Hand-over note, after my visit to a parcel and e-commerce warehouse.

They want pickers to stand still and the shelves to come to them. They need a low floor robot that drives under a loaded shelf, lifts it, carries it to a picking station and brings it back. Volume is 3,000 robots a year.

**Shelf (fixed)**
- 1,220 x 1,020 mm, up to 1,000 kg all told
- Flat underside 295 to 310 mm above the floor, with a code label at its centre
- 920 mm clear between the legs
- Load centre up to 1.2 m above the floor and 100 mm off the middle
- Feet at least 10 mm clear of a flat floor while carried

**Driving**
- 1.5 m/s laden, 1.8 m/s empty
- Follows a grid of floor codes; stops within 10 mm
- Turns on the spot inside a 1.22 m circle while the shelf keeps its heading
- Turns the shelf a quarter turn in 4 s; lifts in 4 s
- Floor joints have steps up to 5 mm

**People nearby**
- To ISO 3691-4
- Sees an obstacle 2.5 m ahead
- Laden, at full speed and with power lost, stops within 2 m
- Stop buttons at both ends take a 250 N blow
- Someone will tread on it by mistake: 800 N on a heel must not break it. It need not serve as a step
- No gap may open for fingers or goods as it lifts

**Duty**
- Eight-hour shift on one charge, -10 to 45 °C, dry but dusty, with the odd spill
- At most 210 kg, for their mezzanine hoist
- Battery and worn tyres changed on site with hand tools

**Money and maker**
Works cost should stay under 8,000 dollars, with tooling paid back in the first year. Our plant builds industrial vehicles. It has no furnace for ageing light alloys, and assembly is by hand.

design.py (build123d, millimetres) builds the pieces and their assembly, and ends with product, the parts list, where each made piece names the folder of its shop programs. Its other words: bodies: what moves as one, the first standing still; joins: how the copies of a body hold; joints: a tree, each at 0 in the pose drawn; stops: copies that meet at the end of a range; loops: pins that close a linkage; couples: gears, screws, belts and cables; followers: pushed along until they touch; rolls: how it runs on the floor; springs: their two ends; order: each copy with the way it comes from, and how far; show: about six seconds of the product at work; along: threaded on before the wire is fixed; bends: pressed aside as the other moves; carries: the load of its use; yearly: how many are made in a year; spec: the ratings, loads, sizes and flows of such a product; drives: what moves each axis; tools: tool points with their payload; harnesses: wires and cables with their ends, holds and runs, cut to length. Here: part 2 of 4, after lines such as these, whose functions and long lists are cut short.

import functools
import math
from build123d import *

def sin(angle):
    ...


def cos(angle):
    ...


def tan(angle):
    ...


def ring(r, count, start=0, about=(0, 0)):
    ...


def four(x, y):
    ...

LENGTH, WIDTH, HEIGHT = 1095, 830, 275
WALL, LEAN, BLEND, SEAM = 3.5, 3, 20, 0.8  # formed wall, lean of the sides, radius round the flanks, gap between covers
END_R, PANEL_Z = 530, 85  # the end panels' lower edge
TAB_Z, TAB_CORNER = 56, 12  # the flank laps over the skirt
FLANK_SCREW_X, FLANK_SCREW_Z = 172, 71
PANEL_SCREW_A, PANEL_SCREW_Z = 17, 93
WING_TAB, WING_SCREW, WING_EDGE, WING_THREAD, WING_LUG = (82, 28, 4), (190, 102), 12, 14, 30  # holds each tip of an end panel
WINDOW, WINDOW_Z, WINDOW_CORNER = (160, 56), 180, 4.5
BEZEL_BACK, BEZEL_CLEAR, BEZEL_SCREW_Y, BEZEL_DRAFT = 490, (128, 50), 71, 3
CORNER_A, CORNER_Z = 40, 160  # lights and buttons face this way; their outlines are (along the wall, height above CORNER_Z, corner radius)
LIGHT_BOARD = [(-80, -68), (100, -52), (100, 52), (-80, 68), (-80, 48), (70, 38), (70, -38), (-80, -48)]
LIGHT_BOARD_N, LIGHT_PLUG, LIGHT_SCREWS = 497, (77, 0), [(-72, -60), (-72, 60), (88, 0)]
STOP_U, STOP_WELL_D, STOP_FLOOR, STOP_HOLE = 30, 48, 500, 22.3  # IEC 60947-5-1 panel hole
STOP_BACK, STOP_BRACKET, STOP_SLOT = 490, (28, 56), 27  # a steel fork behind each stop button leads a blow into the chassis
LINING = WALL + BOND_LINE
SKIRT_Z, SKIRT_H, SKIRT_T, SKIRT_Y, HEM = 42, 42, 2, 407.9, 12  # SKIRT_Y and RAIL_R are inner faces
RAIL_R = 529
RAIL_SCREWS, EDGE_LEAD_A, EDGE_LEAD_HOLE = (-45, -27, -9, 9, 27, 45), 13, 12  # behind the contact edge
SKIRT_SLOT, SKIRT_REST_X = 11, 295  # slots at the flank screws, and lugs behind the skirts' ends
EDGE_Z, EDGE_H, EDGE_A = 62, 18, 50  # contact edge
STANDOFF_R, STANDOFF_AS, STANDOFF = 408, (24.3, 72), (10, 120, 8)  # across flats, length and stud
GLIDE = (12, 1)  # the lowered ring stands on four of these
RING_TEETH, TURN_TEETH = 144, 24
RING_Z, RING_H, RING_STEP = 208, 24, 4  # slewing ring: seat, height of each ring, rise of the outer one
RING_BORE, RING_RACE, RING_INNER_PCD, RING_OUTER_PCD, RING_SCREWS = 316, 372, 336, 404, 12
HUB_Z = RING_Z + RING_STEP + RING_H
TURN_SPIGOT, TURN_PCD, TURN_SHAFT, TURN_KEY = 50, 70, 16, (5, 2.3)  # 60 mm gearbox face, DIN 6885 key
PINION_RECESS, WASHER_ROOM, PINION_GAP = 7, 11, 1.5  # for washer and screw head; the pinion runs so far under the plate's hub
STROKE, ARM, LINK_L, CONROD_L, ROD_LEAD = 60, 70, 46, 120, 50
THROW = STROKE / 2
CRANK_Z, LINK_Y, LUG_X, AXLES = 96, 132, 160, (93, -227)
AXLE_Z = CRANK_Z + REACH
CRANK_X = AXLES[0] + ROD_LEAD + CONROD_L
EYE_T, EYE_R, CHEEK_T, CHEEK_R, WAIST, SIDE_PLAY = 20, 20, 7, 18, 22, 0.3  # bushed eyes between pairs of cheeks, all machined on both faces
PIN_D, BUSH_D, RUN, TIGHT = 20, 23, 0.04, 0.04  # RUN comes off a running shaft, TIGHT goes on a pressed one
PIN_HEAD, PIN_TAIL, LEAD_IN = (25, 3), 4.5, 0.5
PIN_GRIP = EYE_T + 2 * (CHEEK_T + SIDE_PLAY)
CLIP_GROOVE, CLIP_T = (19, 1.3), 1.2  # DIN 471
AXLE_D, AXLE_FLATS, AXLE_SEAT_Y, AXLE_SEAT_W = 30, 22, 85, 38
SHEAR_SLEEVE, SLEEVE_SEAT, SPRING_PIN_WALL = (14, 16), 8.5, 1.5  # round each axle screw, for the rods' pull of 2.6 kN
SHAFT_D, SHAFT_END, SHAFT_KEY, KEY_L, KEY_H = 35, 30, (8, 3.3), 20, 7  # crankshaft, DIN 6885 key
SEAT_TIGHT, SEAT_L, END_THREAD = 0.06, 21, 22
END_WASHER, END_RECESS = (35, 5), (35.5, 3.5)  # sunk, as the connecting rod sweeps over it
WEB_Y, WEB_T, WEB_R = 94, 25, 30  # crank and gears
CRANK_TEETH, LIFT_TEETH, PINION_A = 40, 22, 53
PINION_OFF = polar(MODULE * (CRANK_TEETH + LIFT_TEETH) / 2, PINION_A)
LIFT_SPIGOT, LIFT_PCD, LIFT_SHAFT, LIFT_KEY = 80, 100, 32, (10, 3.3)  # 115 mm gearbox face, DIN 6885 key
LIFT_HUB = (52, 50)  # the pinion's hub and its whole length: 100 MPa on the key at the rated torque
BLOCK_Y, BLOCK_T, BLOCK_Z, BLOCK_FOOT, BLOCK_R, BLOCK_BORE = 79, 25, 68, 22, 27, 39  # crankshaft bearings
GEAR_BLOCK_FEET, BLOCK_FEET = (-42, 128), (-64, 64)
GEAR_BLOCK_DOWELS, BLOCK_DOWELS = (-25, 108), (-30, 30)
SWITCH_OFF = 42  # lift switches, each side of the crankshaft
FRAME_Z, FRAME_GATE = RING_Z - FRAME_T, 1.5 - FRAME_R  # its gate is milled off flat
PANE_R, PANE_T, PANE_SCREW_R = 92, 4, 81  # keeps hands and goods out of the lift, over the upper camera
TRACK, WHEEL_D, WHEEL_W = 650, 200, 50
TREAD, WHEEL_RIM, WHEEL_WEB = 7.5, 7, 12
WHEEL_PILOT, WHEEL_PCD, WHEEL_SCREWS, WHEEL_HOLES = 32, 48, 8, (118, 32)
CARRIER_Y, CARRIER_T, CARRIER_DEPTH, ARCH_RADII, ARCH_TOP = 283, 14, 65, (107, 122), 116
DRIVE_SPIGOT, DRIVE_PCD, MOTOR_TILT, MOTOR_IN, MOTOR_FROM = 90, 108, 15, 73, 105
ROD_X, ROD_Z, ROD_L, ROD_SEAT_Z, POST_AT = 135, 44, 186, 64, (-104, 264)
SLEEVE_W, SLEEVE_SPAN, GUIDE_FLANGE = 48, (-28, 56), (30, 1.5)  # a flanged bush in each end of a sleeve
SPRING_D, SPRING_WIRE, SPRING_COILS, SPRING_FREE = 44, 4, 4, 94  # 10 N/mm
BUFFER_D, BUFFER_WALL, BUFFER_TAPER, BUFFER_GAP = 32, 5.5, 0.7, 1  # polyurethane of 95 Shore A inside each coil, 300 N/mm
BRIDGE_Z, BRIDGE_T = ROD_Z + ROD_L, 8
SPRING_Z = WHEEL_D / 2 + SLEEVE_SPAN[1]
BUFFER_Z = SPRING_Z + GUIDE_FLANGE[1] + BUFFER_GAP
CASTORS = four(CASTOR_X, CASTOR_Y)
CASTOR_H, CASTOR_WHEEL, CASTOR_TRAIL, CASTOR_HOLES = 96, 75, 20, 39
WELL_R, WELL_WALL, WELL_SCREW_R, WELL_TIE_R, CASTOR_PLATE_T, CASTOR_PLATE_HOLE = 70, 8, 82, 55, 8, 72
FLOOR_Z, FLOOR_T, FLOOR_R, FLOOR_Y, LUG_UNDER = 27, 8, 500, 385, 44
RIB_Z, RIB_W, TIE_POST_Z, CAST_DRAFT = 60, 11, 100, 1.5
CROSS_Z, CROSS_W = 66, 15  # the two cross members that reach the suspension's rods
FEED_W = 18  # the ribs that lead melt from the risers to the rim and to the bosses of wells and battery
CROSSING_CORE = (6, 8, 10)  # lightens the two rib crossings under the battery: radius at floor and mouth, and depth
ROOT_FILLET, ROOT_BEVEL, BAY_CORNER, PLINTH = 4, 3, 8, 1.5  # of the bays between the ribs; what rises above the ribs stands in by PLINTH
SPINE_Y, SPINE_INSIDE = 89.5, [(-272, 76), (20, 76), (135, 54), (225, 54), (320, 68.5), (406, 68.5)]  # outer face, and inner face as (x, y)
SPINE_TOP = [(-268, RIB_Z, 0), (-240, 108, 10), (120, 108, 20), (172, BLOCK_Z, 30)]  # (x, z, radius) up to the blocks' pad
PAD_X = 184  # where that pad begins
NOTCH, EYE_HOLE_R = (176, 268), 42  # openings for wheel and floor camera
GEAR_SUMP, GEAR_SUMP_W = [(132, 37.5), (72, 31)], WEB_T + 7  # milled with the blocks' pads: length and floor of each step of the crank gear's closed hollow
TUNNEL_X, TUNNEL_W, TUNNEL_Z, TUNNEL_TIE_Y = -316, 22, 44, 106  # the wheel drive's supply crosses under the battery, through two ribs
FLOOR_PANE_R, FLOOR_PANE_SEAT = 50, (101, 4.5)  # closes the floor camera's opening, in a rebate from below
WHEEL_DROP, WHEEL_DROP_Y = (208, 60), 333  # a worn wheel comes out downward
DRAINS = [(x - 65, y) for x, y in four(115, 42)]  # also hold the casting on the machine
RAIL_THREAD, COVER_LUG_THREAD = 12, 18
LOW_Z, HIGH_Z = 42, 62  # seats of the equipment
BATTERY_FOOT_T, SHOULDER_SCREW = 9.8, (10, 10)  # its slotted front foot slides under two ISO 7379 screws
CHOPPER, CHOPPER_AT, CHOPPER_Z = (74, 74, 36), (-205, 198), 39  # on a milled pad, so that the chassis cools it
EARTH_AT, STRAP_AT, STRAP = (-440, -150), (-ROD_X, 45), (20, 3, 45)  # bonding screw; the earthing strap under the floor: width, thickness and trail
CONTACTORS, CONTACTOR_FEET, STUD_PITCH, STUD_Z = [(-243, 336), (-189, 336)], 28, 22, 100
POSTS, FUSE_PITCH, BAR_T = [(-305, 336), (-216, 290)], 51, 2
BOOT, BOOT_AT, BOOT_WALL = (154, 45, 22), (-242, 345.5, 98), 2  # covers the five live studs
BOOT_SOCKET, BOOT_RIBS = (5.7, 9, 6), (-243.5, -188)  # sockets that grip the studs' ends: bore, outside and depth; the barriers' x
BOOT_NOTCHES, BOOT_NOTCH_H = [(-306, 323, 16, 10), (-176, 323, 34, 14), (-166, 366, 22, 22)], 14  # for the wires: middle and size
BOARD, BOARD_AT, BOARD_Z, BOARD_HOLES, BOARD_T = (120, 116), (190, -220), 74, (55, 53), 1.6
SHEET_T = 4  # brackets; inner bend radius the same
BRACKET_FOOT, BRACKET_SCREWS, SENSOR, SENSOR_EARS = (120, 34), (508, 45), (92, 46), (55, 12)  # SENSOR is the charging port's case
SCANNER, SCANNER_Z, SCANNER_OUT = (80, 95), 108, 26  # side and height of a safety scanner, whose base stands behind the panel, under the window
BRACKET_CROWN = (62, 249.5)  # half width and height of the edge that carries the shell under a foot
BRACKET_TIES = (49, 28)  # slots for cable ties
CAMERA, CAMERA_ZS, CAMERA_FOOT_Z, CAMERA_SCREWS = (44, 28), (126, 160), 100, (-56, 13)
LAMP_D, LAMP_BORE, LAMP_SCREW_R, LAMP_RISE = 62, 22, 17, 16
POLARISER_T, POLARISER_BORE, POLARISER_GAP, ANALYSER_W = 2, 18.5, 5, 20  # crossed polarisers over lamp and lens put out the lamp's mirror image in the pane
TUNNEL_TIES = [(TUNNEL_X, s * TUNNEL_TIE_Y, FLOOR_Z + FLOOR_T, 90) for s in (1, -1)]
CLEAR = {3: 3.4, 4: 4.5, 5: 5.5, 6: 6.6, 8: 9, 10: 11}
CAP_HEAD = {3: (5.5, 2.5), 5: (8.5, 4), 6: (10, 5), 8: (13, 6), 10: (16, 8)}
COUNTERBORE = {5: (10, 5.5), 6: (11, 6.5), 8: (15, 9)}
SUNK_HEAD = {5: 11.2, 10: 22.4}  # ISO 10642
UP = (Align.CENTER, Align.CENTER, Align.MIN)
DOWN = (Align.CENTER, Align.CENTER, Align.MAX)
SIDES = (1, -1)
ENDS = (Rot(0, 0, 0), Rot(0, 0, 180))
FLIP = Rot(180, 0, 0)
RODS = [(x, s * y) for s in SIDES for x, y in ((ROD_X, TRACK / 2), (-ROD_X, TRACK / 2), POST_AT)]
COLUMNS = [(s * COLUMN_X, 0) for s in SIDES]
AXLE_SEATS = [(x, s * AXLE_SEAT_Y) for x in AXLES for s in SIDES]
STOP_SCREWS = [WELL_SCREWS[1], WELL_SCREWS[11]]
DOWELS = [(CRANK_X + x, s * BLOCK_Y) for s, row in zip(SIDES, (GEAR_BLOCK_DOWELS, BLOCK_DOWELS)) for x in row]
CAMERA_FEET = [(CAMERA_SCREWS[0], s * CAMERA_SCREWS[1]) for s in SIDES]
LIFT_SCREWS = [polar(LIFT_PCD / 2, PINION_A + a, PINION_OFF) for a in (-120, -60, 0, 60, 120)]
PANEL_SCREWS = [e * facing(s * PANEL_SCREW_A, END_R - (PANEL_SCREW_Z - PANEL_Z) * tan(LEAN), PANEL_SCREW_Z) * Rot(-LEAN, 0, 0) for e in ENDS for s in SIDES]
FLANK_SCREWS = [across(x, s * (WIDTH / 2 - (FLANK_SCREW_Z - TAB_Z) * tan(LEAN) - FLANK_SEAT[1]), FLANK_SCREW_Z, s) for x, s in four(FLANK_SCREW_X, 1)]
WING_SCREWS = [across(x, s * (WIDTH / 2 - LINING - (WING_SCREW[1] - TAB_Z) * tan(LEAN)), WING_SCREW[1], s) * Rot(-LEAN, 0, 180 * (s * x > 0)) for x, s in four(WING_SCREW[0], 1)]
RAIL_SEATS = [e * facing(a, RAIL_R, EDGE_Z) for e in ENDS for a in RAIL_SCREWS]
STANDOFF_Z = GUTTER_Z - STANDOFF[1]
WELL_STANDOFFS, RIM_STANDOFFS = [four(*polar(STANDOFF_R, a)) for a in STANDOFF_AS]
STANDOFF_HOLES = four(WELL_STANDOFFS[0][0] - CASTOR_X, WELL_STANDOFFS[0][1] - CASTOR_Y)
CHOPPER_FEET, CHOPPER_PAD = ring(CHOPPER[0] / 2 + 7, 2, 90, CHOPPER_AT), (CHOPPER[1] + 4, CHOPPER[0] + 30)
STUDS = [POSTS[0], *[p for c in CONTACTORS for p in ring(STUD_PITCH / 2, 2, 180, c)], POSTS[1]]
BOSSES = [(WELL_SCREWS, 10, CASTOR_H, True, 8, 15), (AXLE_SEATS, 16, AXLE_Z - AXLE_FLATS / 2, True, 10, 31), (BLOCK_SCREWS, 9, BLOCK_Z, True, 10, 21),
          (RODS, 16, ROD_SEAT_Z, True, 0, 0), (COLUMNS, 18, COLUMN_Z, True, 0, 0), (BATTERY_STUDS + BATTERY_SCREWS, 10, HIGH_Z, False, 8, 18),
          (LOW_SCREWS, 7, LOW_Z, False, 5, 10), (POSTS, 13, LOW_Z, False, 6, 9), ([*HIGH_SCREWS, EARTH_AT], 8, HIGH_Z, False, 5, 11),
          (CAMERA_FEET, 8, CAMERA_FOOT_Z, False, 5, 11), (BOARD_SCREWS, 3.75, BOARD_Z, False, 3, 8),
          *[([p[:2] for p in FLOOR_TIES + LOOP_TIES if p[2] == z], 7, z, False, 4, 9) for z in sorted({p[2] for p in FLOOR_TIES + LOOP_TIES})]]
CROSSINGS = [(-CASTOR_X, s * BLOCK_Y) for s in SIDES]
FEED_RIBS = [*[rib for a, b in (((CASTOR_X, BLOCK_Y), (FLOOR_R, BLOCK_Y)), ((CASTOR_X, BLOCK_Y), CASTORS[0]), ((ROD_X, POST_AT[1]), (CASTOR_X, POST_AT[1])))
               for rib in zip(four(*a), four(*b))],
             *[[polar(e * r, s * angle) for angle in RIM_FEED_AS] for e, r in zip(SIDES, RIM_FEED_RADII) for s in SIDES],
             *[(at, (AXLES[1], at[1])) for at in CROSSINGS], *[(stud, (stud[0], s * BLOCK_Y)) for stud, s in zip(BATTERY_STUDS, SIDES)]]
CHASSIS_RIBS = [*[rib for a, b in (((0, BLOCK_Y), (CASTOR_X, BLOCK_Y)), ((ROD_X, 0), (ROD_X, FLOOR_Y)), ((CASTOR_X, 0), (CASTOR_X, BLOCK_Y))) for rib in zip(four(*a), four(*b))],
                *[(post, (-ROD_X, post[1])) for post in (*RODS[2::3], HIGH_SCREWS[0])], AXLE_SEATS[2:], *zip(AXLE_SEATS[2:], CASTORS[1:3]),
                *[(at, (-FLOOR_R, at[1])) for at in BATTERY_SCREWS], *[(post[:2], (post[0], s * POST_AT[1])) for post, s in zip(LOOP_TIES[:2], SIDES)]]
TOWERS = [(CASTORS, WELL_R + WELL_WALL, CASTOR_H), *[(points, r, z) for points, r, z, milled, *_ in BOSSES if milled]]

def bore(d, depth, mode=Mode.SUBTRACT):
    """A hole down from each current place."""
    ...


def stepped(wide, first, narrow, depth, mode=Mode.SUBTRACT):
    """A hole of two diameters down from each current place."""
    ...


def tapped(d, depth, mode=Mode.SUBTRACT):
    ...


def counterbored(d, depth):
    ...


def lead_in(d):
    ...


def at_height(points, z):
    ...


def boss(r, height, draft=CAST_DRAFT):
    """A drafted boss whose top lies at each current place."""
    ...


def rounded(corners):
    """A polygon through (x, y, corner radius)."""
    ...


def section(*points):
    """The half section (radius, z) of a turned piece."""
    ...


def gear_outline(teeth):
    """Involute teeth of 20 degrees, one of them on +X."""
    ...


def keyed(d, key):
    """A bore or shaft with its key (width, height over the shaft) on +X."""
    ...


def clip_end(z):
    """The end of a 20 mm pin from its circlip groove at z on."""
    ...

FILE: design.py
def make_lamp_polariser():
    """Cut from polarising acrylic sheet, its axis along X."""
    with BuildPart() as polariser:
        with BuildSketch():
            Circle(LAMP_D / 2)
            Circle(POLARISER_BORE / 2, mode=Mode.SUBTRACT)
            with PolarLocations(LAMP_SCREW_R, 2):
                Circle(CLEAR[3] / 2, mode=Mode.SUBTRACT)
        extrude(amount=POLARISER_T)
    return polariser.part


def make_lens_polariser():
    """From the same sheet, with its holes across the axis: the two screws cross it with the lamp's."""
    with BuildPart() as analyser:
        with BuildSketch():
            SlotOverall(2 * LAMP_SCREW_R + 10, ANALYSER_W, rotation=90)
            with PolarLocations(LAMP_SCREW_R, 2, 90):
                Circle(CLEAR[3] / 2, mode=Mode.SUBTRACT)
        extrude(amount=POLARISER_T)
    return analyser.part


def bar_outline(eyes, r):
    """A waisted bar along X with an eye at each x."""
    with BuildSketch() as outline:
        Rectangle(eyes[-1], WAIST, align=(Align.MIN, Align.CENTER))
        with Locations(*[(x, 0) for x in eyes]):
            Circle(r)
        fillet([v for v in outline.vertices() if abs(v.Y) > 1], 10)
    return outline.sketch


LEVER_EYES, LINK_EYES, CONROD_EYES = [(0, 0), (ARM, 0), (0, -ARM)], [(0, 0), (LINK_L, 0)], [(0, 0), (CONROD_L, 0)]
ROD_EYES = [(0, 0), (AXLES[0] - AXLES[1], 0), (AXLES[0] - AXLES[1] + ROD_LEAD, 0)]


def eyes(points, d, thickness):
    """Reamed holes with a lead-in, through a plate that lies about z = 0."""
    with Locations(*at_height(points, thickness / 2)):
        bore(d, thickness)
        lead_in(d)


def make_lever():
    with BuildPart() as lever:
        with BuildSketch() as outline:
            for x, y in LEVER_EYES[1:]:
                SlotCenterPoint((x / 2, y / 2), (x, y), 2 * EYE_R)
            fillet(outline.vertices().sort_by_distance((EYE_R, -EYE_R, 0))[0], 10)
        extrude(amount=EYE_T / 2, both=True)
        eyes(LEVER_EYES, BUSH_D, EYE_T)
    return lever.part


def make_link():
    with BuildPart() as link:
        with BuildSketch():
            SlotCenterPoint((LINK_L / 2, 0), (0, 0), 2 * CHEEK_R)
        extrude(amount=CHEEK_T / 2, both=True)
        eyes(LINK_EYES, PIN_D, CHEEK_T)
    return link.part


def make_coupling_rod():
    with BuildPart() as rod:
        extrude(bar_outline([x for x, _ in ROD_EYES], CHEEK_R), CHEEK_T / 2, both=True)
        eyes(ROD_EYES, PIN_D, CHEEK_T)
    return rod.part


def make_connecting_rod():
    with BuildPart() as rod:
        extrude(bar_outline([x for x, _ in CONROD_EYES], EYE_R), EYE_T / 2, both=True)
        eyes(CONROD_EYES, BUSH_D, EYE_T)
    return rod.part


JOURNAL_R = (PIN_D - RUN) / 2
LINK_PIN = [(0, -PIN_HEAD[1]), (PIN_HEAD[0] / 2, -PIN_HEAD[1]), (PIN_HEAD[0] / 2, 0), (JOURNAL_R, 0), *clip_end(PIN_GRIP)]
CLIP_Y = LINK_Y + EYE_T / 2 + SIDE_PLAY
COLLAR_D, COLLAR_END = 24, LINK_Y - EYE_T / 2 - SIDE_PLAY - WEB_Y  # the crank pin is pressed in up to its collar
CRANK_PIN = [(0, 0), ((PIN_D + TIGHT) / 2 - 1, 0), ((PIN_D + TIGHT) / 2, 1), ((PIN_D + TIGHT) / 2, WEB_T), (COLLAR_D / 2, WEB_T), (COLLAR_D / 2, COLLAR_END), (JOURNAL_R, COLLAR_END),
             *clip_end(CLIP_Y - WEB_Y)]
AXLE_HALF = [(AXLE_D / 2, LINK_Y - EYE_T / 2 - SIDE_PLAY), (JOURNAL_R, LINK_Y - EYE_T / 2 - SIDE_PLAY), *clip_end(CLIP_Y)]
SEAT_R, SHAFT_Y, WASHER_Y = (SHAFT_END + SEAT_TIGHT) / 2, WEB_Y + SEAT_L, WEB_Y + WEB_T - END_RECESS[1]
SHAFT_HALF = [((SHAFT_D - RUN) / 2, WEB_Y - 0.3), ((SHAFT_D - RUN) / 2 - 0.3, WEB_Y), (SEAT_R, WEB_Y), (SEAT_R, SHAFT_Y - 1), (SEAT_R - 1, SHAFT_Y), (0, SHAFT_Y)]
KEY_FLOOR, END_SINK = SHAFT_END / 2 - 4, 13


def make_link_pin():
    with BuildPart() as pin:
        revolve(section(*LINK_PIN), Axis.Z)
    return pin.part


def make_crank_pin():
    with BuildPart() as pin:
        revolve(section(*CRANK_PIN), Axis.Z)
    return pin.part


def make_lever_axle():
    with BuildPart() as axle:
        revolve(section(*[(r, -z) for r, z in AXLE_HALF[::-1]], *AXLE_HALF), Axis.Z)
        with Locations(*[(0, y, z) for y, z in four(AXLE_FLATS / 2 + 5, AXLE_SEAT_Y)]):
            Box(AXLE_D, 10, AXLE_SEAT_W, mode=Mode.SUBTRACT)
        with Locations(*[Pos(0, 0, s * AXLE_SEAT_Y) * Rot(90, 0, 0) for s in SIDES]):
            Hole(CLEAR[10] / 2)
        with Locations(*[Pos(0, -AXLE_FLATS / 2, s * AXLE_SEAT_Y) * Rot(90, 0, 0) for s in SIDES]):
            bore(SHEAR_SLEEVE[0], SLEEVE_SEAT)
    return axle.part


def keyways():
    """Open at the shaft's ends; X along the shaft."""
    with BuildSketch() as slots:
        with Locations(*ring(SHAFT_Y, 2)):
            SlotOverall(2 * KEY_L, SHAFT_KEY[0])
    return slots.sketch


def make_crankshaft():
    with BuildPart() as shaft:
        revolve(section(*[(r, -z) for r, z in SHAFT_HALF[::-1]], *SHAFT_HALF), Axis.Z)
        extrude(Pos(KEY_FLOOR, 0, 0) * Rot(0, 90, 0) * keyways(), KEY_H, mode=Mode.SUBTRACT)
        with Locations(Pos(0, 0, SHAFT_Y), FLIP * Pos(0, 0, SHAFT_Y)):
            tapped(10, END_THREAD)
            Cone(0, END_SINK / 2, END_SINK / 2, align=DOWN, mode=Mode.SUBTRACT)
    return shaft.part


def make_crank_washer():
    with BuildPart() as washer:
        Cylinder(END_WASHER[0] / 2, END_WASHER[1], align=DOWN)
        CounterSinkHole(END_SINK / 2, SUNK_HEAD[10] / 2, counter_sink_angle=90)
    return washer.part


CRANK_EYE_R = 22  # its tip passes over the lift switches


def make_crank():
    with BuildPart() as crank:
        with BuildSketch():
            slant = math.degrees(math.asin((WEB_R - CRANK_EYE_R) / THROW))
            with BuildLine():
                hub = CenterArc((0, 0), WEB_R, -90 - slant, 180 + 2 * slant)
                eye = CenterArc((-THROW, 0), CRANK_EYE_R, 90 + slant, 180 - 2 * slant)
                Line(hub @ 1, eye @ 0)
                Line(eye @ 1, hub @ 0)
            make_face()
        extrude(amount=WEB_T)
        extrude(keyed(SHAFT_END, SHAFT_KEY), WEB_T, mode=Mode.SUBTRACT)
        with Locations((0, 0, WEB_T)):
            bore(*END_RECESS)
        with Locations((-THROW, 0, WEB_T)):
            bore(PIN_D, WEB_T)
            lead_in(PIN_D)
    return crank.part


def make_crank_gear():
    with BuildPart() as gear:
        extrude(gear_outline(CRANK_TEETH), WEB_T)
        extrude(keyed(SHAFT_END, SHAFT_KEY), WEB_T, mode=Mode.SUBTRACT)
        with Locations((0, 0, WEB_T)):
            bore(*END_RECESS)
        with Locations((-THROW, 0, WEB_T)):
            bore(PIN_D, WEB_T)
            lead_in(PIN_D)
    return gear.part


def make_lift_pinion():
    with BuildPart() as pinion:
        extrude(gear_outline(LIFT_TEETH), WEB_T)
        Cylinder(LIFT_HUB[0] / 2, LIFT_HUB[1], align=UP)
        extrude(keyed(LIFT_SHAFT, LIFT_KEY), LIFT_HUB[1], mode=Mode.SUBTRACT)
        with Locations(FLIP):
            lead_in(LIFT_SHAFT)
    return pinion.part


BLOCK_BASE = BLOCK_Z - CRANK_Z


def block_holes(screws, dowels):
    with Locations(*[Pos(x, BLOCK_BASE) * Rot(90, 0, 0) for x in screws]):
        bore(CLEAR[10], BLOCK_FOOT)
    with Locations(*[Pos(x, BLOCK_BASE) * Rot(90, 0, 0) for x in dowels]):
        stepped(8, 11, 7.8, 12.5)


def gear_block_outline(stock=0):
    (x0, x1), (px, py), lug, r = GEAR_BLOCK_FEET, PINION_OFF, BLOCK_BASE + BLOCK_FOOT, LIFT_PCD / 2 + 11
    return rounded([(x0 - 12, BLOCK_BASE - stock, 0), (x1 + 12, BLOCK_BASE - stock, 0), (x1 + 12, lug, 2), (px + r, lug, 3), (px + r, py + r, r - 1), (px - r, py + r, r - 1),
                    (px - r, BLOCK_R + 13, 10), (-BLOCK_R, BLOCK_R - 10, 15), (-BLOCK_R, lug, 3), (x0 - 12, lug, 2)])


def make_gear_block():
    """Carries the crankshaft's left bearing and the lift gearbox, so one piece sets the gears' centres."""
    with BuildPart() as block:
        extrude(gear_block_outline(), BLOCK_T / 2, both=True)
        eyes([(0, 0)], BLOCK_BORE, BLOCK_T)
        eyes([PINION_OFF], LIFT_SPIGOT, BLOCK_T)
        with Locations(*[Pos(x, y, -BLOCK_T / 2) * FLIP for x, y in LIFT_SCREWS]):
            bore(CLEAR[8], BLOCK_T)
        block_holes(GEAR_BLOCK_FEET, GEAR_BLOCK_DOWELS)
    return block.part


def bearing_block_outline(stock=0):
    end, lug, side = BLOCK_FEET[1] + 12, BLOCK_BASE + BLOCK_FOOT, SWITCH_OFF + 11
    half = [(end, BLOCK_BASE - stock, 0), (end, lug, 2), (side, lug, 2), (side, 12, 4), (BLOCK_R, 12, 5), (12, BLOCK_R - 1, 15)]
    return rounded(half + [(-x, y, r) for x, y, r in half[::-1]])


def make_bearing_block():
    with BuildPart() as block:
        extrude(bearing_block_outline(), BLOCK_T / 2, both=True)
        eyes([(0, 0)], BLOCK_BORE, BLOCK_T)
        with Locations(*at_height(ring(SWITCH_OFF, 2), BLOCK_T / 2)):
            bore(12, BLOCK_T)
        block_holes(BLOCK_FEET, BLOCK_DOWELS)
    return block.part


# ---- Drive units: the wheel's axis is Z, outward from the carrier's inner face
WHEEL_OUT = TRACK / 2 - CARRIER_Y
HUB_R = WHEEL_D / 2 - TREAD
CARRIER_STOCK, CARRIER_GATE = 2.5, ROD_X + SLEEVE_W / 2 + 0.5  # the inner face and the gate are milled flat
SPRING_SEAT_X, LOWER_SEAT_D = ROD_X - SPRING_D / 2 - 3, 42  # milled seats on and under each sleeve


def carrier_casting():
    (low, high), stock = SLEEVE_SPAN, CARRIER_STOCK
    with BuildPart() as carrier:
        with Locations((0, 0, CARRIER_DEPTH)):
            boss(ARCH_RADII[1], CARRIER_DEPTH + stock)
            Cone(ARCH_RADII[0], ARCH_RADII[0] + 2, CARRIER_DEPTH + stock, align=DOWN, mode=Mode.SUBTRACT)
        for at, s in (((0, 0, 0), 1), ((0, ARCH_TOP + 2, CARRIER_DEPTH), -1)):
            split(bisect_by=Plane(at, z_dir=(0, s * cos(CAST_DRAFT), -sin(CAST_DRAFT))))
        with Locations(*[(s * (ROD_X - SLEEVE_W / 2 - 1), high - 2, CARRIER_DEPTH) for s in SIDES]):
            boss(6, CARRIER_DEPTH + stock)
        web = rounded([(-30, -64, 30), (30, -64, 30), (ROD_X - 10, low + 4, 0), (ROD_X - 10, 30, 0), (84, 84, 0), (44, 110, 0), (-44, 110, 0), (-84, 84, 0), (10 - ROD_X, 30, 0), (10 - ROD_X, low + 4, 0)])
        extrude(Pos(0, 0, -stock) * web, CARRIER_T + stock, taper=CAST_DRAFT)
        with BuildSketch(Plane.XY.offset(-stock)):
            with Locations(*[(s * ROD_X, (low + high) / 2) for s in SIDES]):
                RectangleRounded(SLEEVE_W + 2, high - low + 6, 4)
        extrude(amount=CARRIER_DEPTH + stock, taper=CAST_DRAFT)
        with Locations((0, 0, -stock)):
            Cone(DRIVE_SPIGOT / 2 - 3, DRIVE_SPIGOT / 2 - 2.5, CARRIER_T + stock, align=UP, mode=Mode.SUBTRACT)
    return carrier.part


def make_drive_carrier():
    low, high = SLEEVE_SPAN
    with BuildPart() as carrier:
        add(carrier_casting())
        split(bisect_by=Plane.XY)
        split(bisect_by=Plane.YZ.offset(CARRIER_GATE), keep=Keep.BOTTOM)
        with Locations((0, ARCH_TOP, 0)):
            Box(WHEEL_D, 20, 3 * CARRIER_DEPTH, align=(Align.CENTER, Align.MIN, Align.CENTER), mode=Mode.SUBTRACT)
        with Locations((0, 0, CARRIER_T)):
            bore(DRIVE_SPIGOT, CARRIER_T)
        Cone(DRIVE_SPIGOT / 2 + 0.5, DRIVE_SPIGOT / 2, 0.5, align=UP, mode=Mode.SUBTRACT)
        with Locations(*at_height(ring(DRIVE_PCD / 2, 6), CARRIER_T)):
            counterbored(6, CARRIER_T)
        with Locations(*[(s * (SPRING_SEAT_X + SLEEVE_W), high, 0) for s in SIDES]):
            Box(2 * SLEEVE_W, 10, 3 * CARRIER_DEPTH, align=(Align.CENTER, Align.MIN, Align.CENTER), mode=Mode.SUBTRACT)
        with Locations(*[Pos(s * ROD_X, high, WHEEL_OUT) * Rot(-90, 0, 0) for s in SIDES]):
            bore(BUSH_D, high - low)
            lead_in(BUSH_D)
        with Locations(*[Pos(s * ROD_X, low, WHEEL_OUT) * Rot(90, 0, 0) for s in SIDES]):
            Cylinder(LOWER_SEAT_D / 2, 4, align=UP, mode=Mode.SUBTRACT)
            lead_in(BUSH_D)
    return carrier.part


def hub_section(stock=0):
    """Rim and web; the web's inner face, z = 0, seats on the gearbox."""
    low, high, inside = WHEEL_WEB - WHEEL_W / 2 - stock, WHEEL_WEB + WHEEL_W / 2 + stock, HUB_R - WHEEL_RIM
    return [(inside - 2, -stock), (inside, low), (HUB_R + stock, low), (HUB_R + 1.5 * stock, WHEEL_WEB / 2), (HUB_R + stock, high), (inside, high), (inside - 2, WHEEL_WEB + stock)]


def make_wheel_hub():
    with BuildPart() as hub:
        revolve(section((WHEEL_PILOT / 2, 1), (WHEEL_PILOT / 2 + 1, 0), *hub_section(), (WHEEL_PILOT / 2, WHEEL_WEB)), Axis.Z)
        with Locations(*at_height(ring(WHEEL_PCD / 2, WHEEL_SCREWS), WHEEL_WEB)):
            bore(CLEAR[6], WHEEL_WEB)
        with Locations(*at_height(ring(WHEEL_HOLES[0] / 2, 6), WHEEL_WEB)):
            bore(WHEEL_HOLES[1], WHEEL_WEB)
    return hub.part


def make_tyre():
    with BuildPart() as tyre:
        with BuildSketch(Plane.XZ):
            with BuildLine():
                crown = ThreePointArc(*[(WHEEL_D / 2 - abs(k), WHEEL_WEB + k * (WHEEL_W / 2 - 2.5)) for k in (-1, 0, 1)])
                Polyline(crown @ 1, *[(HUB_R, WHEEL_WEB + s * (WHEEL_W / 2 - 1)) for s in SIDES], crown @ 0)
            make_face()
        revolve(axis=Axis.Z)
    return tyre.part


GUIDE_ROD = [(0, 0), (JOURNAL_R - 1, 0), (JOURNAL_R, 1), (JOURNAL_R, ROD_L - 1), (JOURNAL_R - 1, ROD_L), (0, ROD_L)]
ROD_THREAD = 15


def make_guide_rod():
    with BuildPart() as rod:
        revolve(section(*GUIDE_ROD), Axis.Z)
        with Locations(Pos(0, 0, ROD_L), FLIP):
            tapped(8, ROD_THREAD)
    return rod.part


def make_suspension_spring():
    with BuildPart() as spring:
        Cylinder(SPRING_D / 2, BRIDGE_Z - SPRING_Z, align=UP)
        Hole(SPRING_D / 2 - SPRING_WIRE)
    return spring.part


def buffer_cone(r):
    """The buffer's outside or its bore, from the radius at its lower end."""
    with BuildPart() as cone:
        Cone(r, r - BUFFER_TAPER, BRIDGE_Z - BUFFER_Z, align=UP)
    return cone.part


def make_load_buffer():
    """Its narrow end grips the rod under the bridge."""
    with BuildPart() as buffer:
        add(buffer_cone(BUFFER_D / 2))
        add(buffer_cone(BUFFER_D / 2 - BUFFER_WALL), mode=Mode.SUBTRACT)
    return buffer.part


def make_spring_bridge():
    (px, py), y, edge = POST_AT, TRACK / 2, SPRING_D / 2 + 2
    with BuildPart() as bridge:
        with BuildSketch():
            add(rounded([(-ROD_X - edge, y + edge, edge - 1), (-ROD_X - edge, y - edge, edge - 1), (px - 14, py - 12, 12), (px + 10, py - 12, 12), (px + 50, CARRIER_Y, 20), (50, CARRIER_Y, 40),
                         (ROD_X + edge, y - edge, edge - 1), (ROD_X + edge, y + edge, edge - 1)]))
            with Locations(*RODS[:3]):
                Circle(CLEAR[8] / 2, mode=Mode.SUBTRACT)
        extrude(amount=BRIDGE_T / 2, both=True)
    return bridge.part


def make_castor_plate():
    with BuildPart() as plate:
        with BuildSketch() as outline:
            Circle(WELL_R + WELL_WALL - 1)
            with PolarLocations(WELL_SCREW_R, 4):
                Circle(13)
            fillet([v for v in outline.vertices() if math.hypot(v.X, v.Y) < WELL_SCREW_R], 8)
            with PolarLocations(WELL_SCREW_R, 4):
                Circle(CLEAR[8] / 2, mode=Mode.SUBTRACT)
            with Locations(*four(CASTOR_HOLES, CASTOR_HOLES)):
                Circle(8 / 2, mode=Mode.SUBTRACT)
            with PolarLocations(WELL_TIE_R, 4):
                Circle(4 / 2, mode=Mode.SUBTRACT)
            with Locations(*STANDOFF_HOLES):
                Circle(6 / 2, mode=Mode.SUBTRACT)
            Circle(CASTOR_PLATE_HOLE / 2, mode=Mode.SUBTRACT)
        extrude(amount=CASTOR_PLATE_T)
    return plate.part


# ---- Chassis
def floor_outline(grow=0):
    with BuildSketch() as outline:
        Circle(FLOOR_R + grow)
        Rectangle(LENGTH, 2 * (FLOOR_Y + grow), mode=Mode.INTERSECT)
    return outline.sketch


def skirt_outline():
    with BuildSketch() as outline:
        Circle(RAIL_R)
        Rectangle(LENGTH, 2 * SKIRT_Y, mode=Mode.INTERSECT)
    return outline.sketch


def spine_outline():
    """The left spine where it rises from the ribs."""
    return rounded([*[(x, y, 0) for x, y in SPINE_INSIDE], (SPINE_INSIDE[-1][0], SPINE_Y, 0), (SPINE_INSIDE[0][0], SPINE_Y, 0)])


def cross_members():
    with BuildSketch() as outline:
        with Locations(*ring(ROD_X, 2)):
            SlotCenterToCenter(2 * POST_AT[1], CROSS_W, rotation=90)
    return outline.sketch


def sump_outline(length):
    with BuildSketch() as outline:
        with Locations((CRANK_X, WEB_Y + WEB_T / 2)):
            RectangleRounded(length, GEAR_SUMP_W, 10.5)
    return outline.sketch

@functools.cache
def chassis_bays():
    """The hollows between rim, ribs, wells and towers, upside down, with rounded corners; their roots are filleted between the spines, and bevelled outside them."""
    with BuildSketch() as cores:
        add(floor_outline(-RIB_W - BAY_CORNER))
        for ribs, width in ((CHASSIS_RIBS, RIB_W), (FEED_RIBS, FEED_W)):
            for rib in ribs:
                a, b = [Vector(x, -y) for x, y in rib]
                SlotCenterPoint((a + b) / 2, b, width + 2 * BAY_CORNER, mode=Mode.SUBTRACT)
        for member in (spine_outline(), FLIP * spine_outline(), cross_members()):
            offset(member, PLINTH + BAY_CORNER, mode=Mode.SUBTRACT)
        for points, r, z in TOWERS:
            with Locations(*points):
                Circle(r + (z - RIB_Z) * tan(CAST_DRAFT) + PLINTH + BAY_CORNER, mode=Mode.SUBTRACT)
    with BuildPart() as bays:
        for core in cores.faces():
            with BuildSketch():
                offset(core, BAY_CORNER, mode=Mode.ADD)
            bay = extrude(amount=RIB_Z - FLOOR_Z - FLOOR_T, taper=CAST_DRAFT, mode=Mode.PRIVATE)
            root, between_spines = bay.edges().group_by(Axis.Z)[-1], abs(core.center().Y) < SPINE_Y / 2
            add(bay.fillet(ROOT_FILLET, root) if between_spines else bay.chamfer(ROOT_BEVEL, None, root))
    return bays.part


def spine(stock):
    end = SPINE_INSIDE[-1][0]
    pad = [(PAD_X, BLOCK_Z, 0), (PAD_X + 1, BLOCK_Z + stock, 0)] if stock else []
    with BuildPart() as web:
        extrude(Pos(0, 0, RIB_Z) * spine_outline(), AXLE_Z - RIB_Z, taper=CAST_DRAFT)
        extrude(Plane.XZ * rounded([*SPINE_TOP, *pad, (end, BLOCK_Z + stock, 0), (end, RIB_Z, 0)]), FLOOR_Y, both=True, mode=Mode.INTERSECT)
    return web.part


def chassis_casting(stock=0):
    base = Plane.XY.offset(FLOOR_Z)
    with BuildPart() as chassis:
        extrude(base * floor_outline(), RIB_Z - FLOOR_Z, taper=CAST_DRAFT)
        mirror(add(spine(stock)), Plane.XZ)
        extrude(Pos(0, 0, RIB_Z) * cross_members(), CROSS_Z - RIB_Z, taper=CAST_DRAFT)
        for points, r, z in TOWERS:
            with Locations(*at_height(points, z + stock)):
                boss(r - stock * tan(CAST_DRAFT), z + stock - RIB_Z)
        with BuildSketch(base):
            with Locations(*four(BRACKET_SCREWS[0] - 7, BRACKET_SCREWS[1])):
                Rectangle(14, RIB_W)
        extrude(amount=RIB_Z - FLOOR_Z, taper=CAST_DRAFT)
        add(Pos(0, 0, RIB_Z) * FLIP * chassis_bays(), mode=Mode.SUBTRACT)
        with Locations(*at_height(CROSSINGS, RIB_Z)):
            Cone(*CROSSING_CORE, align=DOWN, mode=Mode.SUBTRACT)
        # lugs for the wing tabs, the end panels, the bumper rails, the flanks and the skirts' ends
        with BuildSketch(base):
            with Locations(*four(WING_SCREW[0], WIDTH / 2 - LINING - WING_TAB[2] / cos(LEAN) + (TAB_Z - FLOOR_Z) * tan(LEAN) - WING_LUG / 2)):
                Rectangle(WING_LUG, WING_LUG)
        extrude(amount=WING_SCREW[1] + 9 - FLOOR_Z, taper=LEAN)
        with BuildSketch(base):
            with Locations(*[e * Rot(0, 0, s * PANEL_SCREW_A) * Pos(END_R - WALL + (PANEL_Z - FLOOR_Z) * tan(LEAN) - 0.1, 0) for e in ENDS for s in SIDES]):
                Rectangle(44, 20, align=(Align.MAX, Align.CENTER))
        extrude(amount=PANEL_SCREW_Z + 8 - FLOOR_Z, taper=LEAN)
        with BuildSketch(base):
            with Locations(*[e * Rot(0, 0, a) * Pos(RAIL_R + 2.5, 0) for e in ENDS for a in RAIL_SCREWS]):
                Rectangle(43, 14, align=(Align.MAX, Align.CENTER))
        extrude(amount=EDGE_Z + 10 - FLOOR_Z, taper=CAST_DRAFT)
        with BuildSketch(base):
            for x, width in ((FLANK_SCREW_X, 16), (SKIRT_REST_X, RIB_W)):
                with Locations(*four(x, SKIRT_Y + 2.5 - 17)):
                    Rectangle(width, 34)
        extrude(amount=FLANK_SCREW_Z + 9 - FLOOR_Z, taper=CAST_DRAFT)
        with BuildPart():
            for points, r, z, milled, *_ in BOSSES:
                if not milled:
                    with Locations(*at_height(points, z)):
                        boss(r, z - FLOOR_Z)
            with Locations(*at_height(RIM_STANDOFFS, STANDOFF_Z + stock)):
                boss(8 - stock * tan(CAST_DRAFT), STANDOFF_Z + stock - FLOOR_Z)
        with BuildSketch(base):
            with Locations(CHOPPER_AT):
                RectangleRounded(*CHOPPER_PAD, BAY_CORNER)
        extrude(amount=CHOPPER_Z + stock - FLOOR_Z, taper=CAST_DRAFT)
        with BuildSketch(Plane.XZ):
            with Locations((TUNNEL_X, TUNNEL_Z)):
                add(rounded([(s * (TUNNEL_W / 2 + flare), z, r) for s, flare, z, r in ((-1, 0, 0, 6), (1, 0, 0, 6), (1, 1, RIB_Z - TUNNEL_Z, 0), (-1, 1, RIB_Z - TUNNEL_Z, 0))]))
        extrude(amount=TUNNEL_TIE_Y, both=True, mode=Mode.SUBTRACT)
        # openings for castors and wheels
        with Locations(*at_height(CASTORS, FLOOR_Z)):
            Cone(WELL_R - 1.5, WELL_R + 0.5, CASTOR_H + 5 - FLOOR_Z, align=UP, mode=Mode.SUBTRACT)
        with BuildSketch(Plane.XY.offset(RIB_Z)):
            with Locations(*ring(NOTCH[1] + 75, 2, 90)):
                RectangleRounded(NOTCH[0], 150, 24)
            with Locations(*ring(WHEEL_DROP_Y, 2, 90)):
                RectangleRounded(*WHEEL_DROP, 5)
        extrude(amount=RIB_Z - FLOOR_Z, dir=(0, 0, -1), taper=CAST_DRAFT, mode=Mode.SUBTRACT)
    return chassis.part


def chassis_holes():
    """All that is drilled, bored and milled into the casting."""
    with BuildPart() as holes:
        for points, _, z, _, thread, depth in BOSSES:
            with Locations(*at_height(points, z)):
                if thread:
                    tapped(thread, depth, Mode.ADD)
                else:
                    bore(PIN_D, z - ROD_Z, Mode.ADD)
        for places, thread, depth in ((at_height(RIM_STANDOFFS, STANDOFF_Z), 6, STANDOFF[2] + 3), ([Pos(*STRAP_AT, FLOOR_Z) * FLIP, *RAIL_SEATS], 5, RAIL_THREAD),
                                      (PANEL_SCREWS + FLANK_SCREWS, 5, COVER_LUG_THREAD), (WING_SCREWS, 5, WING_THREAD)):
            with Locations(*places):
                tapped(thread, depth, Mode.ADD)
        deck = FLOOR_Z + FLOOR_T
        for places, d, depth in (([(0, 0, deck)], 2 * EYE_HOLE_R, FLOOR_T), ([Pos(0, 0, FLOOR_Z) * FLIP], *FLOOR_PANE_SEAT), (at_height(DRAINS, deck), CLEAR[8], FLOOR_T),
                                 ([p[:3] for p in TUNNEL_TIES], 4, FLOOR_T), (at_height(CHOPPER_FEET, CHOPPER_Z), 5, CHOPPER_Z - FLOOR_Z),
                                 (at_height(AXLE_SEATS, AXLE_Z - AXLE_FLATS / 2), SHEAR_SLEEVE[0], SLEEVE_SEAT)):
            with Locations(*places):
                bore(d, depth, Mode.ADD)
        with Locations(*[Pos(x, y, FLOOR_Z) * FLIP for x, y in RODS + COLUMNS]):
            stepped(*COUNTERBORE[8], CLEAR[8], ROD_Z - FLOOR_Z, Mode.ADD)
        with Locations(*at_height(DOWELS, BLOCK_Z)):
            stepped(8, 11, 7.8, 12.5, Mode.ADD)
        for length, z in GEAR_SUMP:
            extrude(Pos(0, 0, z) * sump_outline(length), BLOCK_Z - z)
    return holes.part


def make_chassis():
    with BuildPart() as chassis:
        add(chassis_casting())
        extrude(skirt_outline(), HEIGHT, mode=Mode.INTERSECT)
        # the lugs are cut back to the skirt's lower edge
        with BuildSketch():
            Circle(LENGTH / 2)
            add(floor_outline(0.5), mode=Mode.SUBTRACT)
        extrude(amount=LUG_UNDER, mode=Mode.SUBTRACT)
        add(chassis_holes(), mode=Mode.SUBTRACT)
    return chassis.part


def make_floor_pane():
    with BuildPart() as pane:
        Cylinder(FLOOR_PANE_R, PANE_T, align=UP)
    return pane.part


def angle_section(foot, height):
    """Bent sheet: the foot lies on y = 0 along +X, the upright stands behind x = 0."""
    return rounded([(-SHEET_T, 0, 2 * SHEET_T), (foot, 0, 0), (foot, SHEET_T, 0), (0, SHEET_T, SHEET_T), (0, height, 0), (-SHEET_T, height, 0)])


SENSOR_RISE = WINDOW_Z - HIGH_Z
SENSOR_BRACKET_H = BRACKET_CROWN[1] - HIGH_Z
BRACKET_THREADS = [Pos(0, y, SENSOR_RISE + z) * Rot(0, 90, 0) for y, z in four(*SENSOR_EARS) + ring(BEZEL_SCREW_Y, 2)]


def sensor_bracket_face():
    """One opening takes the scanner in front and the charging port at the rear."""
    foot, head, port, scanner = BRACKET_FOOT[0] / 2, BEZEL_SCREW_Y + 9, SENSOR[0] / 2 + 1, SCANNER[0] / 2 + 1
    sill, lintel = [SENSOR_RISE - s * (SENSOR[1] / 2 + 1) for s in SIDES]
    outside = [(foot, 0, 0), (foot, 40, 10), (head, SENSOR_RISE - 20, 10), (head, lintel + 8, 10), (BRACKET_CROWN[0], SENSOR_BRACKET_H, 6)]
    opening = [(scanner, SCANNER_Z - HIGH_Z - 1, 2), (scanner, sill, 2), (port, sill, 3), (port, lintel, 3)]
    with BuildSketch() as face:
        for half, mode in ((outside, Mode.ADD), (opening, Mode.SUBTRACT)):
            add(rounded(half + [(-x, y, r) for x, y, r in half[::-1]]), mode=mode)
        with Locations(*[(x, BRACKET_TIES[1] + y) for x, y in four(BRACKET_TIES[0], 6)]):
            SlotOverall(8, 3.5, mode=Mode.SUBTRACT)
    return face.sketch


def make_sensor_bracket():
    with BuildPart() as bracket:
        extrude(Plane.XZ * angle_section(BRACKET_FOOT[1], SENSOR_BRACKET_H), WINDOW[0], both=True)
        extrude(Plane.YZ * sensor_bracket_face(), BRACKET_FOOT[1], both=True, mode=Mode.INTERSECT)
        with Locations(*[(BRACKET_SCREWS[0] - BEZEL_BACK, s * BRACKET_SCREWS[1], SHEET_T) for s in SIDES]):
            bore(CLEAR[5] + 0.5, SHEET_T)
        with Locations(*BRACKET_THREADS):
            bore(4, SHEET_T)
    return bracket.part


CAMERA_BRACKET = (42, CAMERA_ZS[1] + 12 - CAMERA_FOOT_Z)  # foot and height
CAMERA_BACK = CAMERA[0] / 2 + SHEET_T


def make_camera_bracket():
    with BuildPart() as bracket:
        extrude(Plane.XZ * angle_section(*CAMERA_BRACKET), CAMERA[0] / 2, both=True)
        with Locations(*[(-x - CAMERA_BACK, y, SHEET_T) for x, y in CAMERA_FEET]):
            bore(CLEAR[5], SHEET_T)
        with Locations(*[Pos(0, y, z - CAMERA_FOOT_Z) * Rot(0, 90, 0) for _, y in CAMERA_FEET for z in CAMERA_ZS]):
            bore(CLEAR[4], SHEET_T)
    return bracket.part


STOP_RISE = CORNER_Z - CASTOR_H - CASTOR_PLATE_T
STOP_SEAT = Rot(0, 0, CORNER_A) * Pos(STOP_BACK - SHEET_T, STOP_U, CORNER_Z - STOP_RISE) * Rot(0, 0, 180)
STOP_FOOT_HOLE = tuple((STOP_SEAT.inverse() * Pos(*STOP_SCREWS[0])).position)[:2]


def stop_bracket_face():
    half = STOP_BRACKET[1] / 2
    with BuildSketch() as face:
        add(rounded([(half, 0, 0), (half, STOP_RISE + half, 5), (-half, STOP_RISE + half, 20), (-half, 0, 0)]))
        SlotCenterPoint((half, STOP_RISE), (0, STOP_RISE), STOP_SLOT, mode=Mode.SUBTRACT)
    return face.sketch


def make_stop_bracket():
    with BuildPart() as bracket:
        extrude(Plane.XZ * angle_section(STOP_BRACKET[0], CORNER_Z), STOP_BRACKET[1], both=True)
        extrude(Plane.YZ * stop_bracket_face(), STOP_BRACKET[0], both=True, mode=Mode.INTERSECT)
        with Locations((*STOP_FOOT_HOLE, SHEET_T)):
            bore(CLEAR[8], SHEET_T)
    return bracket.part


def make_bus_bar():
    span = CONTACTORS[1][0] - CONTACTORS[0][0] - STUD_PITCH
    with BuildPart() as bar:
        with BuildSketch():
            SlotCenterToCenter(span, 18)
            with Locations(*ring(span / 2, 2)):
                Circle(CLEAR[6] / 2, mode=Mode.SUBTRACT)
        extrude(amount=BAR_T)
    return bar.part


def boot_blank(inset):
    """The terminal boot before it is hollowed, or with an inset the room under it."""
    with BuildPart() as blank:
        with BuildSketch():
            RectangleRounded(BOOT[0] - 2 * inset, BOOT[1] - 2 * inset, 6 - inset)
        extrude(amount=BOOT[2] - inset, taper=3)
        fillet(blank.edges().group_by(Axis.Z)[-1], 3 - inset)
    return blank.part


def make_terminal_boot():
    """Pushed onto the studs' ends; a barrier stands between the two studs of each contactor."""
    studs, roof = [(x - BOOT_AT[0], y - BOOT_AT[1]) for x, y in STUDS[:5]], BOOT[2] - BOOT_WALL
    grip, collar, deep = BOOT_SOCKET
    with BuildPart() as boot:
        add(boot_blank(0))
        add(boot_blank(BOOT_WALL), mode=Mode.SUBTRACT)
        with BuildSketch():
            for x, y, length, width in BOOT_NOTCHES:
                with Locations((x - BOOT_AT[0], y - BOOT_AT[1])):
                    Rectangle(length, width)
        extrude(amount=BOOT_NOTCH_H, taper=3, mode=Mode.SUBTRACT)
        with BuildSketch(Plane.XY.offset(roof)):
            with Locations(*[(x - BOOT_AT[0], studs[0][1]) for x in BOOT_RIBS]):
                Rectangle(BOOT_WALL, 16)
        extrude(amount=roof - 1, dir=(0, 0, -1), taper=0.7)
        with Locations(*[Pos(x, y, roof - deep) * FLIP for x, y in studs]):
            boss(collar / 2, deep)
            bore(grip, deep)
    return boot.part


# ---- Boards
def panel_nets(end):
    """Two corner lights and three buttons. The third, reset in front and power at the rear, takes only its ring light from here; the pin between is for a screen."""
    return 2 * ["+24V", f"{end}_RED", f"{end}_GREEN", f"{end}_BLUE"] + [net for key in (f"{end}_KEY1", f"{end}_KEY2", "CHASSIS") for net in ("+24V", key, "GND")]


CAN, CAMERA_NETS, LINK_NETS = ["CANH", "CANL", "GND"], ["+24V", "GND", "RS485_A", "RS485_B"], ["+24V", "GND", "SAFE", "SLOW"]
BOARD_PLUGS = {  # name, place, angle and the nets from pin 1 on
    "J1": ("Supply and CAN", (-50, -24), 90, ["VIN", *CAN, "GND", *CAN, "CHASSIS", "CHASSIS"]),
    "J2": ("Rear panel", (-29, -46), 0, [*panel_nets("REAR"), "GND"]),
    "J3": ("Front panel", (26, -46), 0, [*panel_nets("FRONT"), *CAN, *LINK_NETS]),
    "J4": ("Sensors", (26, 46), 0, [*2 * CAMERA_NETS, "+24V", "LIFT_UP", "GND", "+24V", "LIFT_DOWN", "GND", "+24V", "SOUND", "CHASSIS", "CHASSIS"]),
    "J5": ("Home switch", (51, -18), 90, ["+24V", "HOME", "GND"]),
}


def make_main_board():
    with BuildPart() as board:
        with BuildSketch():
            RectangleRounded(*BOARD, 3)
            with Locations(*four(*BOARD_HOLES)):
                Circle(3.2 / 2, mode=Mode.SUBTRACT)
        extrude(amount=BOARD_T)
    return board.part


def make_light_board():
    with BuildPart() as board:
        with BuildSketch():
            add(rounded([(x, y, 3) for x, y in LIGHT_BOARD]))
            with Locations(*LIGHT_SCREWS):
                Circle(3.2 / 2, mode=Mode.SUBTRACT)
        extrude(amount=BOARD_T)
    return board.part


def make_camera_light_board():
    with BuildPart() as board:
        with BuildSketch():
            Circle(LAMP_D / 2)
            Circle(LAMP_BORE / 2, mode=Mode.SUBTRACT)
            with Locations(*ring(LAMP_SCREW_R, 2, 90)):
                Circle(3.2 / 2, mode=Mode.SUBTRACT)
        extrude(amount=BOARD_T)
    return board.part


# ---- Standard parts
def socket(af, top, depth):
    with BuildSketch(Plane.XY.offset(top)) as key:
        RegularPolygon(af / 2, 6, major_radius=False)
    extrude(key.sketch, -depth, mode=Mode.SUBTRACT)


def shank(d, length):
    return [(d / 2, 0), (d / 2, 0.1 * d - length), (0.4 * d, -length), (0, -length)]


@functools.cache
def make_cap_screw(d, length):
    head, key = CAP_HEAD[d]
    with BuildPart() as screw:
        revolve(section((0, d), (0.45 * head, d), (head / 2, 0.9 * d), (head / 2, 0), *shank(d, length)), Axis.Z)
        socket(key, d, 0.55 * d)
    return screw.part


@functools.cache
def make_button_screw(d, length):
    with BuildPart() as screw:
        with BuildSketch(Plane.XZ):
            with BuildLine():
                dome = RadiusArc((0.4 * d, 0.55 * d), (0.95 * d, 0.08 * d), d)
                Polyline(dome @ 1, (0.95 * d, 0), *shank(d, length), (0, 0.55 * d), dome @ 0)
            make_face()
        revolve(axis=Axis.Z)
        socket(0.6 * d, 0.55 * d, 0.35 * d)
    return screw.part


@functools.cache
def make_sunk_screw(d, length):
    with BuildPart() as screw:
        revolve(section((0, 0), (SUNK_HEAD[d] / 2, 0), (d / 2, (d - SUNK_HEAD[d]) / 2), *shank(d, length)[1:]), Axis.Z)
        socket(0.6 * d, 0, 0.4 * d)
    return screw.part


@functools.cache
def make_set_screw(d, length):
    """Headless; its socket end lies on z = 0."""
    with BuildPart() as screw:
        revolve(section((0, 0), *shank(d, length)), Axis.Z)
        socket(0.5 * d, 0, 0.5 * d)
    return screw.part


@functools.cache
def make_tapping_screw():
    with BuildPart() as screw:
        revolve(section((0, 2.4), (1.8, 2.4), (2.75, 1.4), (2.75, 0), (1.45, 0), (1.45, -7.2), (0.3, -9.5), (0, -9.5)), Axis.Z)
        with Locations((0, 0, 2.4)), PolarLocations(0, 2, angular_range=180):
            Box(3, 0.6, 1.3, align=DOWN, mode=Mode.SUBTRACT)
    return screw.part


@functools.cache
def make_nut(d, af, height):
    with BuildPart() as nut:
        with BuildSketch():
            RegularPolygon(af / 2, 6, major_radius=False)
            Circle(d / 2, mode=Mode.SUBTRACT)
        extrude(amount=height)
    return nut.part


@functools.cache
def make_lock_nut():
    with BuildPart() as nut:
        add(make_nut(6, 10, 5.2))
        revolve(section((3, 5.2), (4.7, 5.2), (4, 7), (3, 7)), Axis.Z)
    return nut.part


@functools.cache
def make_sleeve(inside, outside, length):
    """A washer, a wrapped bush or a castor's spring."""
    with BuildPart() as sleeve:
        Cylinder(outside / 2, length, align=UP)
        if length > outside / 2:
            chamfer(sleeve.edges().filter_by(GeomType.CIRCLE), 0.5)
        Hole(inside / 2)
    return sleeve.part


def make_flanged_bush(inside, outside, length, flange, flange_t):
    """The flange lies on z = 0, the length in the bore below."""
    with BuildPart() as bush:
        revolve(section((inside / 2, flange_t), (flange / 2, flange_t), (flange / 2, 0), (outside / 2, 0), (outside / 2, 1 - length), (outside / 2 - 0.4, -length), (inside / 2, -length)), Axis.Z)
    return bush.part


def make_shoulder_screw():
    d, length = SHOULDER_SCREW
    with BuildPart() as screw:
        revolve(section((0, length + 7), (7.4, length + 7), (8, length + 6.4), (8, length), (d / 2, length), (d / 2, 0), *shank(8, 13)), Axis.Z)
        socket(5, length + 7, 4.2)
    return screw.part


def make_circlip():
    inner = CLIP_GROOVE[0] / 2
    with BuildPart() as clip:
        with BuildSketch():
            with Locations((0, 0.5)):
                Circle(inner + 2.1)
            with Locations((-3.8, -6), (3.8, -6)):
                Rectangle(4, inner, align=(Align.CENTER, Align.MAX))
            Circle(inner + 4, mode=Mode.INTERSECT)
            Circle(inner, mode=Mode.SUBTRACT)
            Rectangle(3.6, 2 * inner, align=(Align.CENTER, Align.MAX), mode=Mode.SUBTRACT)
            with Locations((-3.8, -10.9), (3.8, -10.9)):
                Circle(1, mode=Mode.SUBTRACT)
        extrude(amount=CLIP_T)
    return clip.part


def make_dowel():
    with BuildPart() as dowel:
        Cylinder(8 / 2, 20, align=UP)
        chamfer(dowel.edges().filter_by(GeomType.CIRCLE), 0.8)
    return dowel.part


@functools.cache
def make_spring_pin(d, length):
    """As it sits in its hole, the slot on +X."""
    inside = d / 2 - SPRING_PIN_WALL
    with BuildPart() as pin:
        revolve(section((inside, 0), (d / 2 - 0.7, 0), (d / 2, 1.8), (d / 2, length - 1.8), (d / 2 - 0.7, length), (inside, length)), Axis.Z)
        Box(d, 1, length, align=(Align.MIN, Align.CENTER, Align.MIN), mode=Mode.SUBTRACT)
    return pin.part


def make_key():
    """From its square end along +X."""
    with BuildPart() as key:
        with BuildSketch():
            SlotOverall(2 * KEY_L, SHAFT_KEY[0])
            split(bisect_by=Plane.YZ)
        extrude(amount=KEY_H)
    return key.part


@functools.cache
def make_standoff():
    af, length, stud = STANDOFF
    with BuildPart() as standoff:
        with BuildSketch():
            RegularPolygon(af / 2, 6, major_radius=False)
        extrude(amount=length)
        revolve(section((0, 0), *shank(6, stud)), Axis.Z)
        with Locations((0, 0, length)):
            bore(6, 12)
    return standoff.part


@functools.cache
def make_glide():
    with BuildPart() as glide:
        Cylinder(GLIDE[0] / 2, GLIDE[1], align=UP)
    return glide.part


# ---- Bought drives
WHEEL_MOTOR, LIFT_MOTOR, TURN_MOTOR = (80, 195), (80, 175), (60, 125)  # flange and length with the brake
LIFT_GEARBOX_L, TURN_GEARBOX_L, TURN_INPUT = 150, 84, (65, 50)  # the turn motor's flange: out from the axis, and under the gearbox's face
SERVO_OUTLETS, OUTLET = [(45, -10), (15, 10)], (18, 10, 20)  # from the motor's end and from its middle; width, height and length
BAND, BAND_SADDLE, BAND_AT = (8, 0.4), (18, 4.5, 14), (80, 30)  # width and thickness; its saddle; from the flange of the wheel and the turn motor
OUTPUT_FACE = WHEEL_OUT - WHEEL_WEB
LIFT_SEAT, TURN_SEAT = WEB_Y - BLOCK_Y + BLOCK_T / 2, HUB_Z - PINION_GAP - WEB_T - FRAME_Z
LIFT_GRIP, TURN_GRIP = LIFT_HUB[1] - 0.5, WEB_T - PINION_RECESS - 0.5


def make_servo(size, length):
    """From its flange along +Z: stator and brake, encoder cap, and on +Y the outlets of the power and encoder leads."""
    with BuildPart() as motor:
        Box(size, size, length - 26, align=UP)
        chamfer(motor.edges().filter_by(Axis.Z), size / 10)
        with Locations((0, 0, length - 26)):
            Cylinder(size / 2 - 3, 26, align=UP)
        fillet(motor.edges().group_by(Axis.Z)[-1], 4)
        with Locations(*[(aside, size / 2, length - back) for back, aside in SERVO_OUTLETS]):
            Box(OUTLET[0], 2 * OUTLET[1], OUTLET[2])
    return motor.part


def make_band_saddle(size):
    """A cable tie saddle on a steel band round a servo of this flange."""
    with BuildPart() as band:
        with BuildSketch(mode=Mode.PRIVATE) as case:
            Rectangle(size, size)
            chamfer(case.vertices(), size / 10)
        with BuildSketch():
            offset(case.sketch, BAND[1], mode=Mode.ADD)
            add(case.sketch, mode=Mode.SUBTRACT)
        extrude(amount=BAND[0] / 2, both=True)
        with Locations((0, (size + BAND_SADDLE[1]) / 2)):
            Box(*BAND_SADDLE)
            Box(BAND_SADDLE[0], 1.8, 5.6, mode=Mode.SUBTRACT)
    return band.part


def make_wheel_gearbox():
    with BuildPart() as case:
        revolve(section((0, -28), (47, -28), (47, -10), (61, -10), (61, 0), ((DRIVE_SPIGOT - RUN) / 2, 0), ((DRIVE_SPIGOT - RUN) / 2, 21), (44, 22), (32, 22), (32, 10), (0, 10)), Axis.Z)
        with BuildSketch(Plane.XY.offset(-MOTOR_IN)):
            RectangleRounded(90, 90, 20)
        extrude(amount=45, both=True)
        with BuildSketch(Plane.YZ):
            with Locations((0, -MOTOR_IN)):
                RectangleRounded(WHEEL_MOTOR[0], WHEEL_MOTOR[0], 12)
        extrude(amount=MOTOR_FROM)
        with Locations(*ring(DRIVE_PCD / 2, 12, MOTOR_TILT)):
            bore(6, 10)
    return case.part


def make_wheel_output():
    with BuildPart() as flange:
        pilot = (WHEEL_PILOT - RUN) / 2
        revolve(section((0, 10), (31.97, 10), (31.97, OUTPUT_FACE), (pilot, OUTPUT_FACE), (pilot, OUTPUT_FACE + 9), (pilot - 1, OUTPUT_FACE + 10), (0, OUTPUT_FACE + 10)), Axis.Z)
        with Locations(*at_height(ring(WHEEL_PCD / 2, WHEEL_SCREWS), OUTPUT_FACE)):
            bore(6, 12)
    return flange.part


def planetary(d, length, spigot, shaft, motor, screws, thread):
    """A planetary gearbox behind its mounting face, z = 0."""
    with BuildPart() as case:
        revolve(section((0, 10), (shaft / 2 + 4, 10), (shaft / 2 + 4, -5), (spigot / 2 - 0.6, -5), ((spigot - RUN) / 2, -4.4), ((spigot - RUN) / 2, 0), (d / 2, 0),
                        (d / 2, 0.75 * length), (0.62 * motor, 0.8 * length), (0.62 * motor, length), (0, length)), Axis.Z)
        with Locations(*screws):
            Cylinder(thread / 2, 2.75 * thread, align=UP, mode=Mode.SUBTRACT)
    return case.part


LIFT_FACE, TURN_FACE = ring(LIFT_PCD / 2, 6, PINION_A), ring(TURN_PCD / 2, 4, 45)


def make_lift_gearbox():
    return planetary(115, LIFT_GEARBOX_L, LIFT_SPIGOT, LIFT_SHAFT, LIFT_MOTOR[0], LIFT_FACE, 8)


def make_turn_gearbox():
    with BuildPart() as case:
        add(planetary(80, TURN_GEARBOX_L, TURN_SPIGOT, TURN_SHAFT, TURN_MOTOR[0], TURN_FACE, 5))
        with BuildSketch(Plane.YZ):
            with Locations((0, TURN_INPUT[1])):
                RectangleRounded(TURN_MOTOR[0], TURN_MOTOR[0], 9)
        extrude(amount=TURN_INPUT[0])
    return case.part


def make_output_shaft(d, key, seat, grip, thread):
    """Along +Z from the gearbox's mounting face, with its key."""
    with BuildPart() as shaft:
        with Locations((0, 0, -10)):
            Cylinder(d / 2 + 3.97, seat + 10, align=UP)
        extrude(Pos(0, 0, seat) * keyed(d - 0.01, (key[0] - 0.02, key[1] - 0.3)), grip)
        with Locations((0, 0, seat + grip)):
            bore(thread, 20)
    return shaft.part


def make_inner_ring():
    with BuildPart() as inner:
        race = RING_RACE / 2 - 0.03
        revolve(section((RING_BORE / 2 + 1, 0), (race, 0), (race, RING_H), (RING_BORE / 2, RING_H), (RING_BORE / 2, 1)), Axis.Z)
        with Locations(*at_height(ring(RING_INNER_PCD / 2, RING_SCREWS), RING_H)):
            bore(CLEAR[8], RING_H)
    return inner.part


def make_geared_ring():
    with BuildPart() as outer:
        extrude(gear_outline(RING_TEETH), RING_H)
        with Locations((0, 0, RING_H)):
            bore(RING_RACE, RING_H)
        with Locations(*at_height(ring(RING_OUTER_PCD / 2, RING_SCREWS), RING_H)):
            bore(8, RING_H)
    return outer.part


CASTOR_AXLE = CASTOR_WHEEL / 2 - CASTOR_H
CASTOR_MOUTH, CASTOR_HEAD = 56, (-9, -19)  # the fork's head goes up into the barrel's mouth
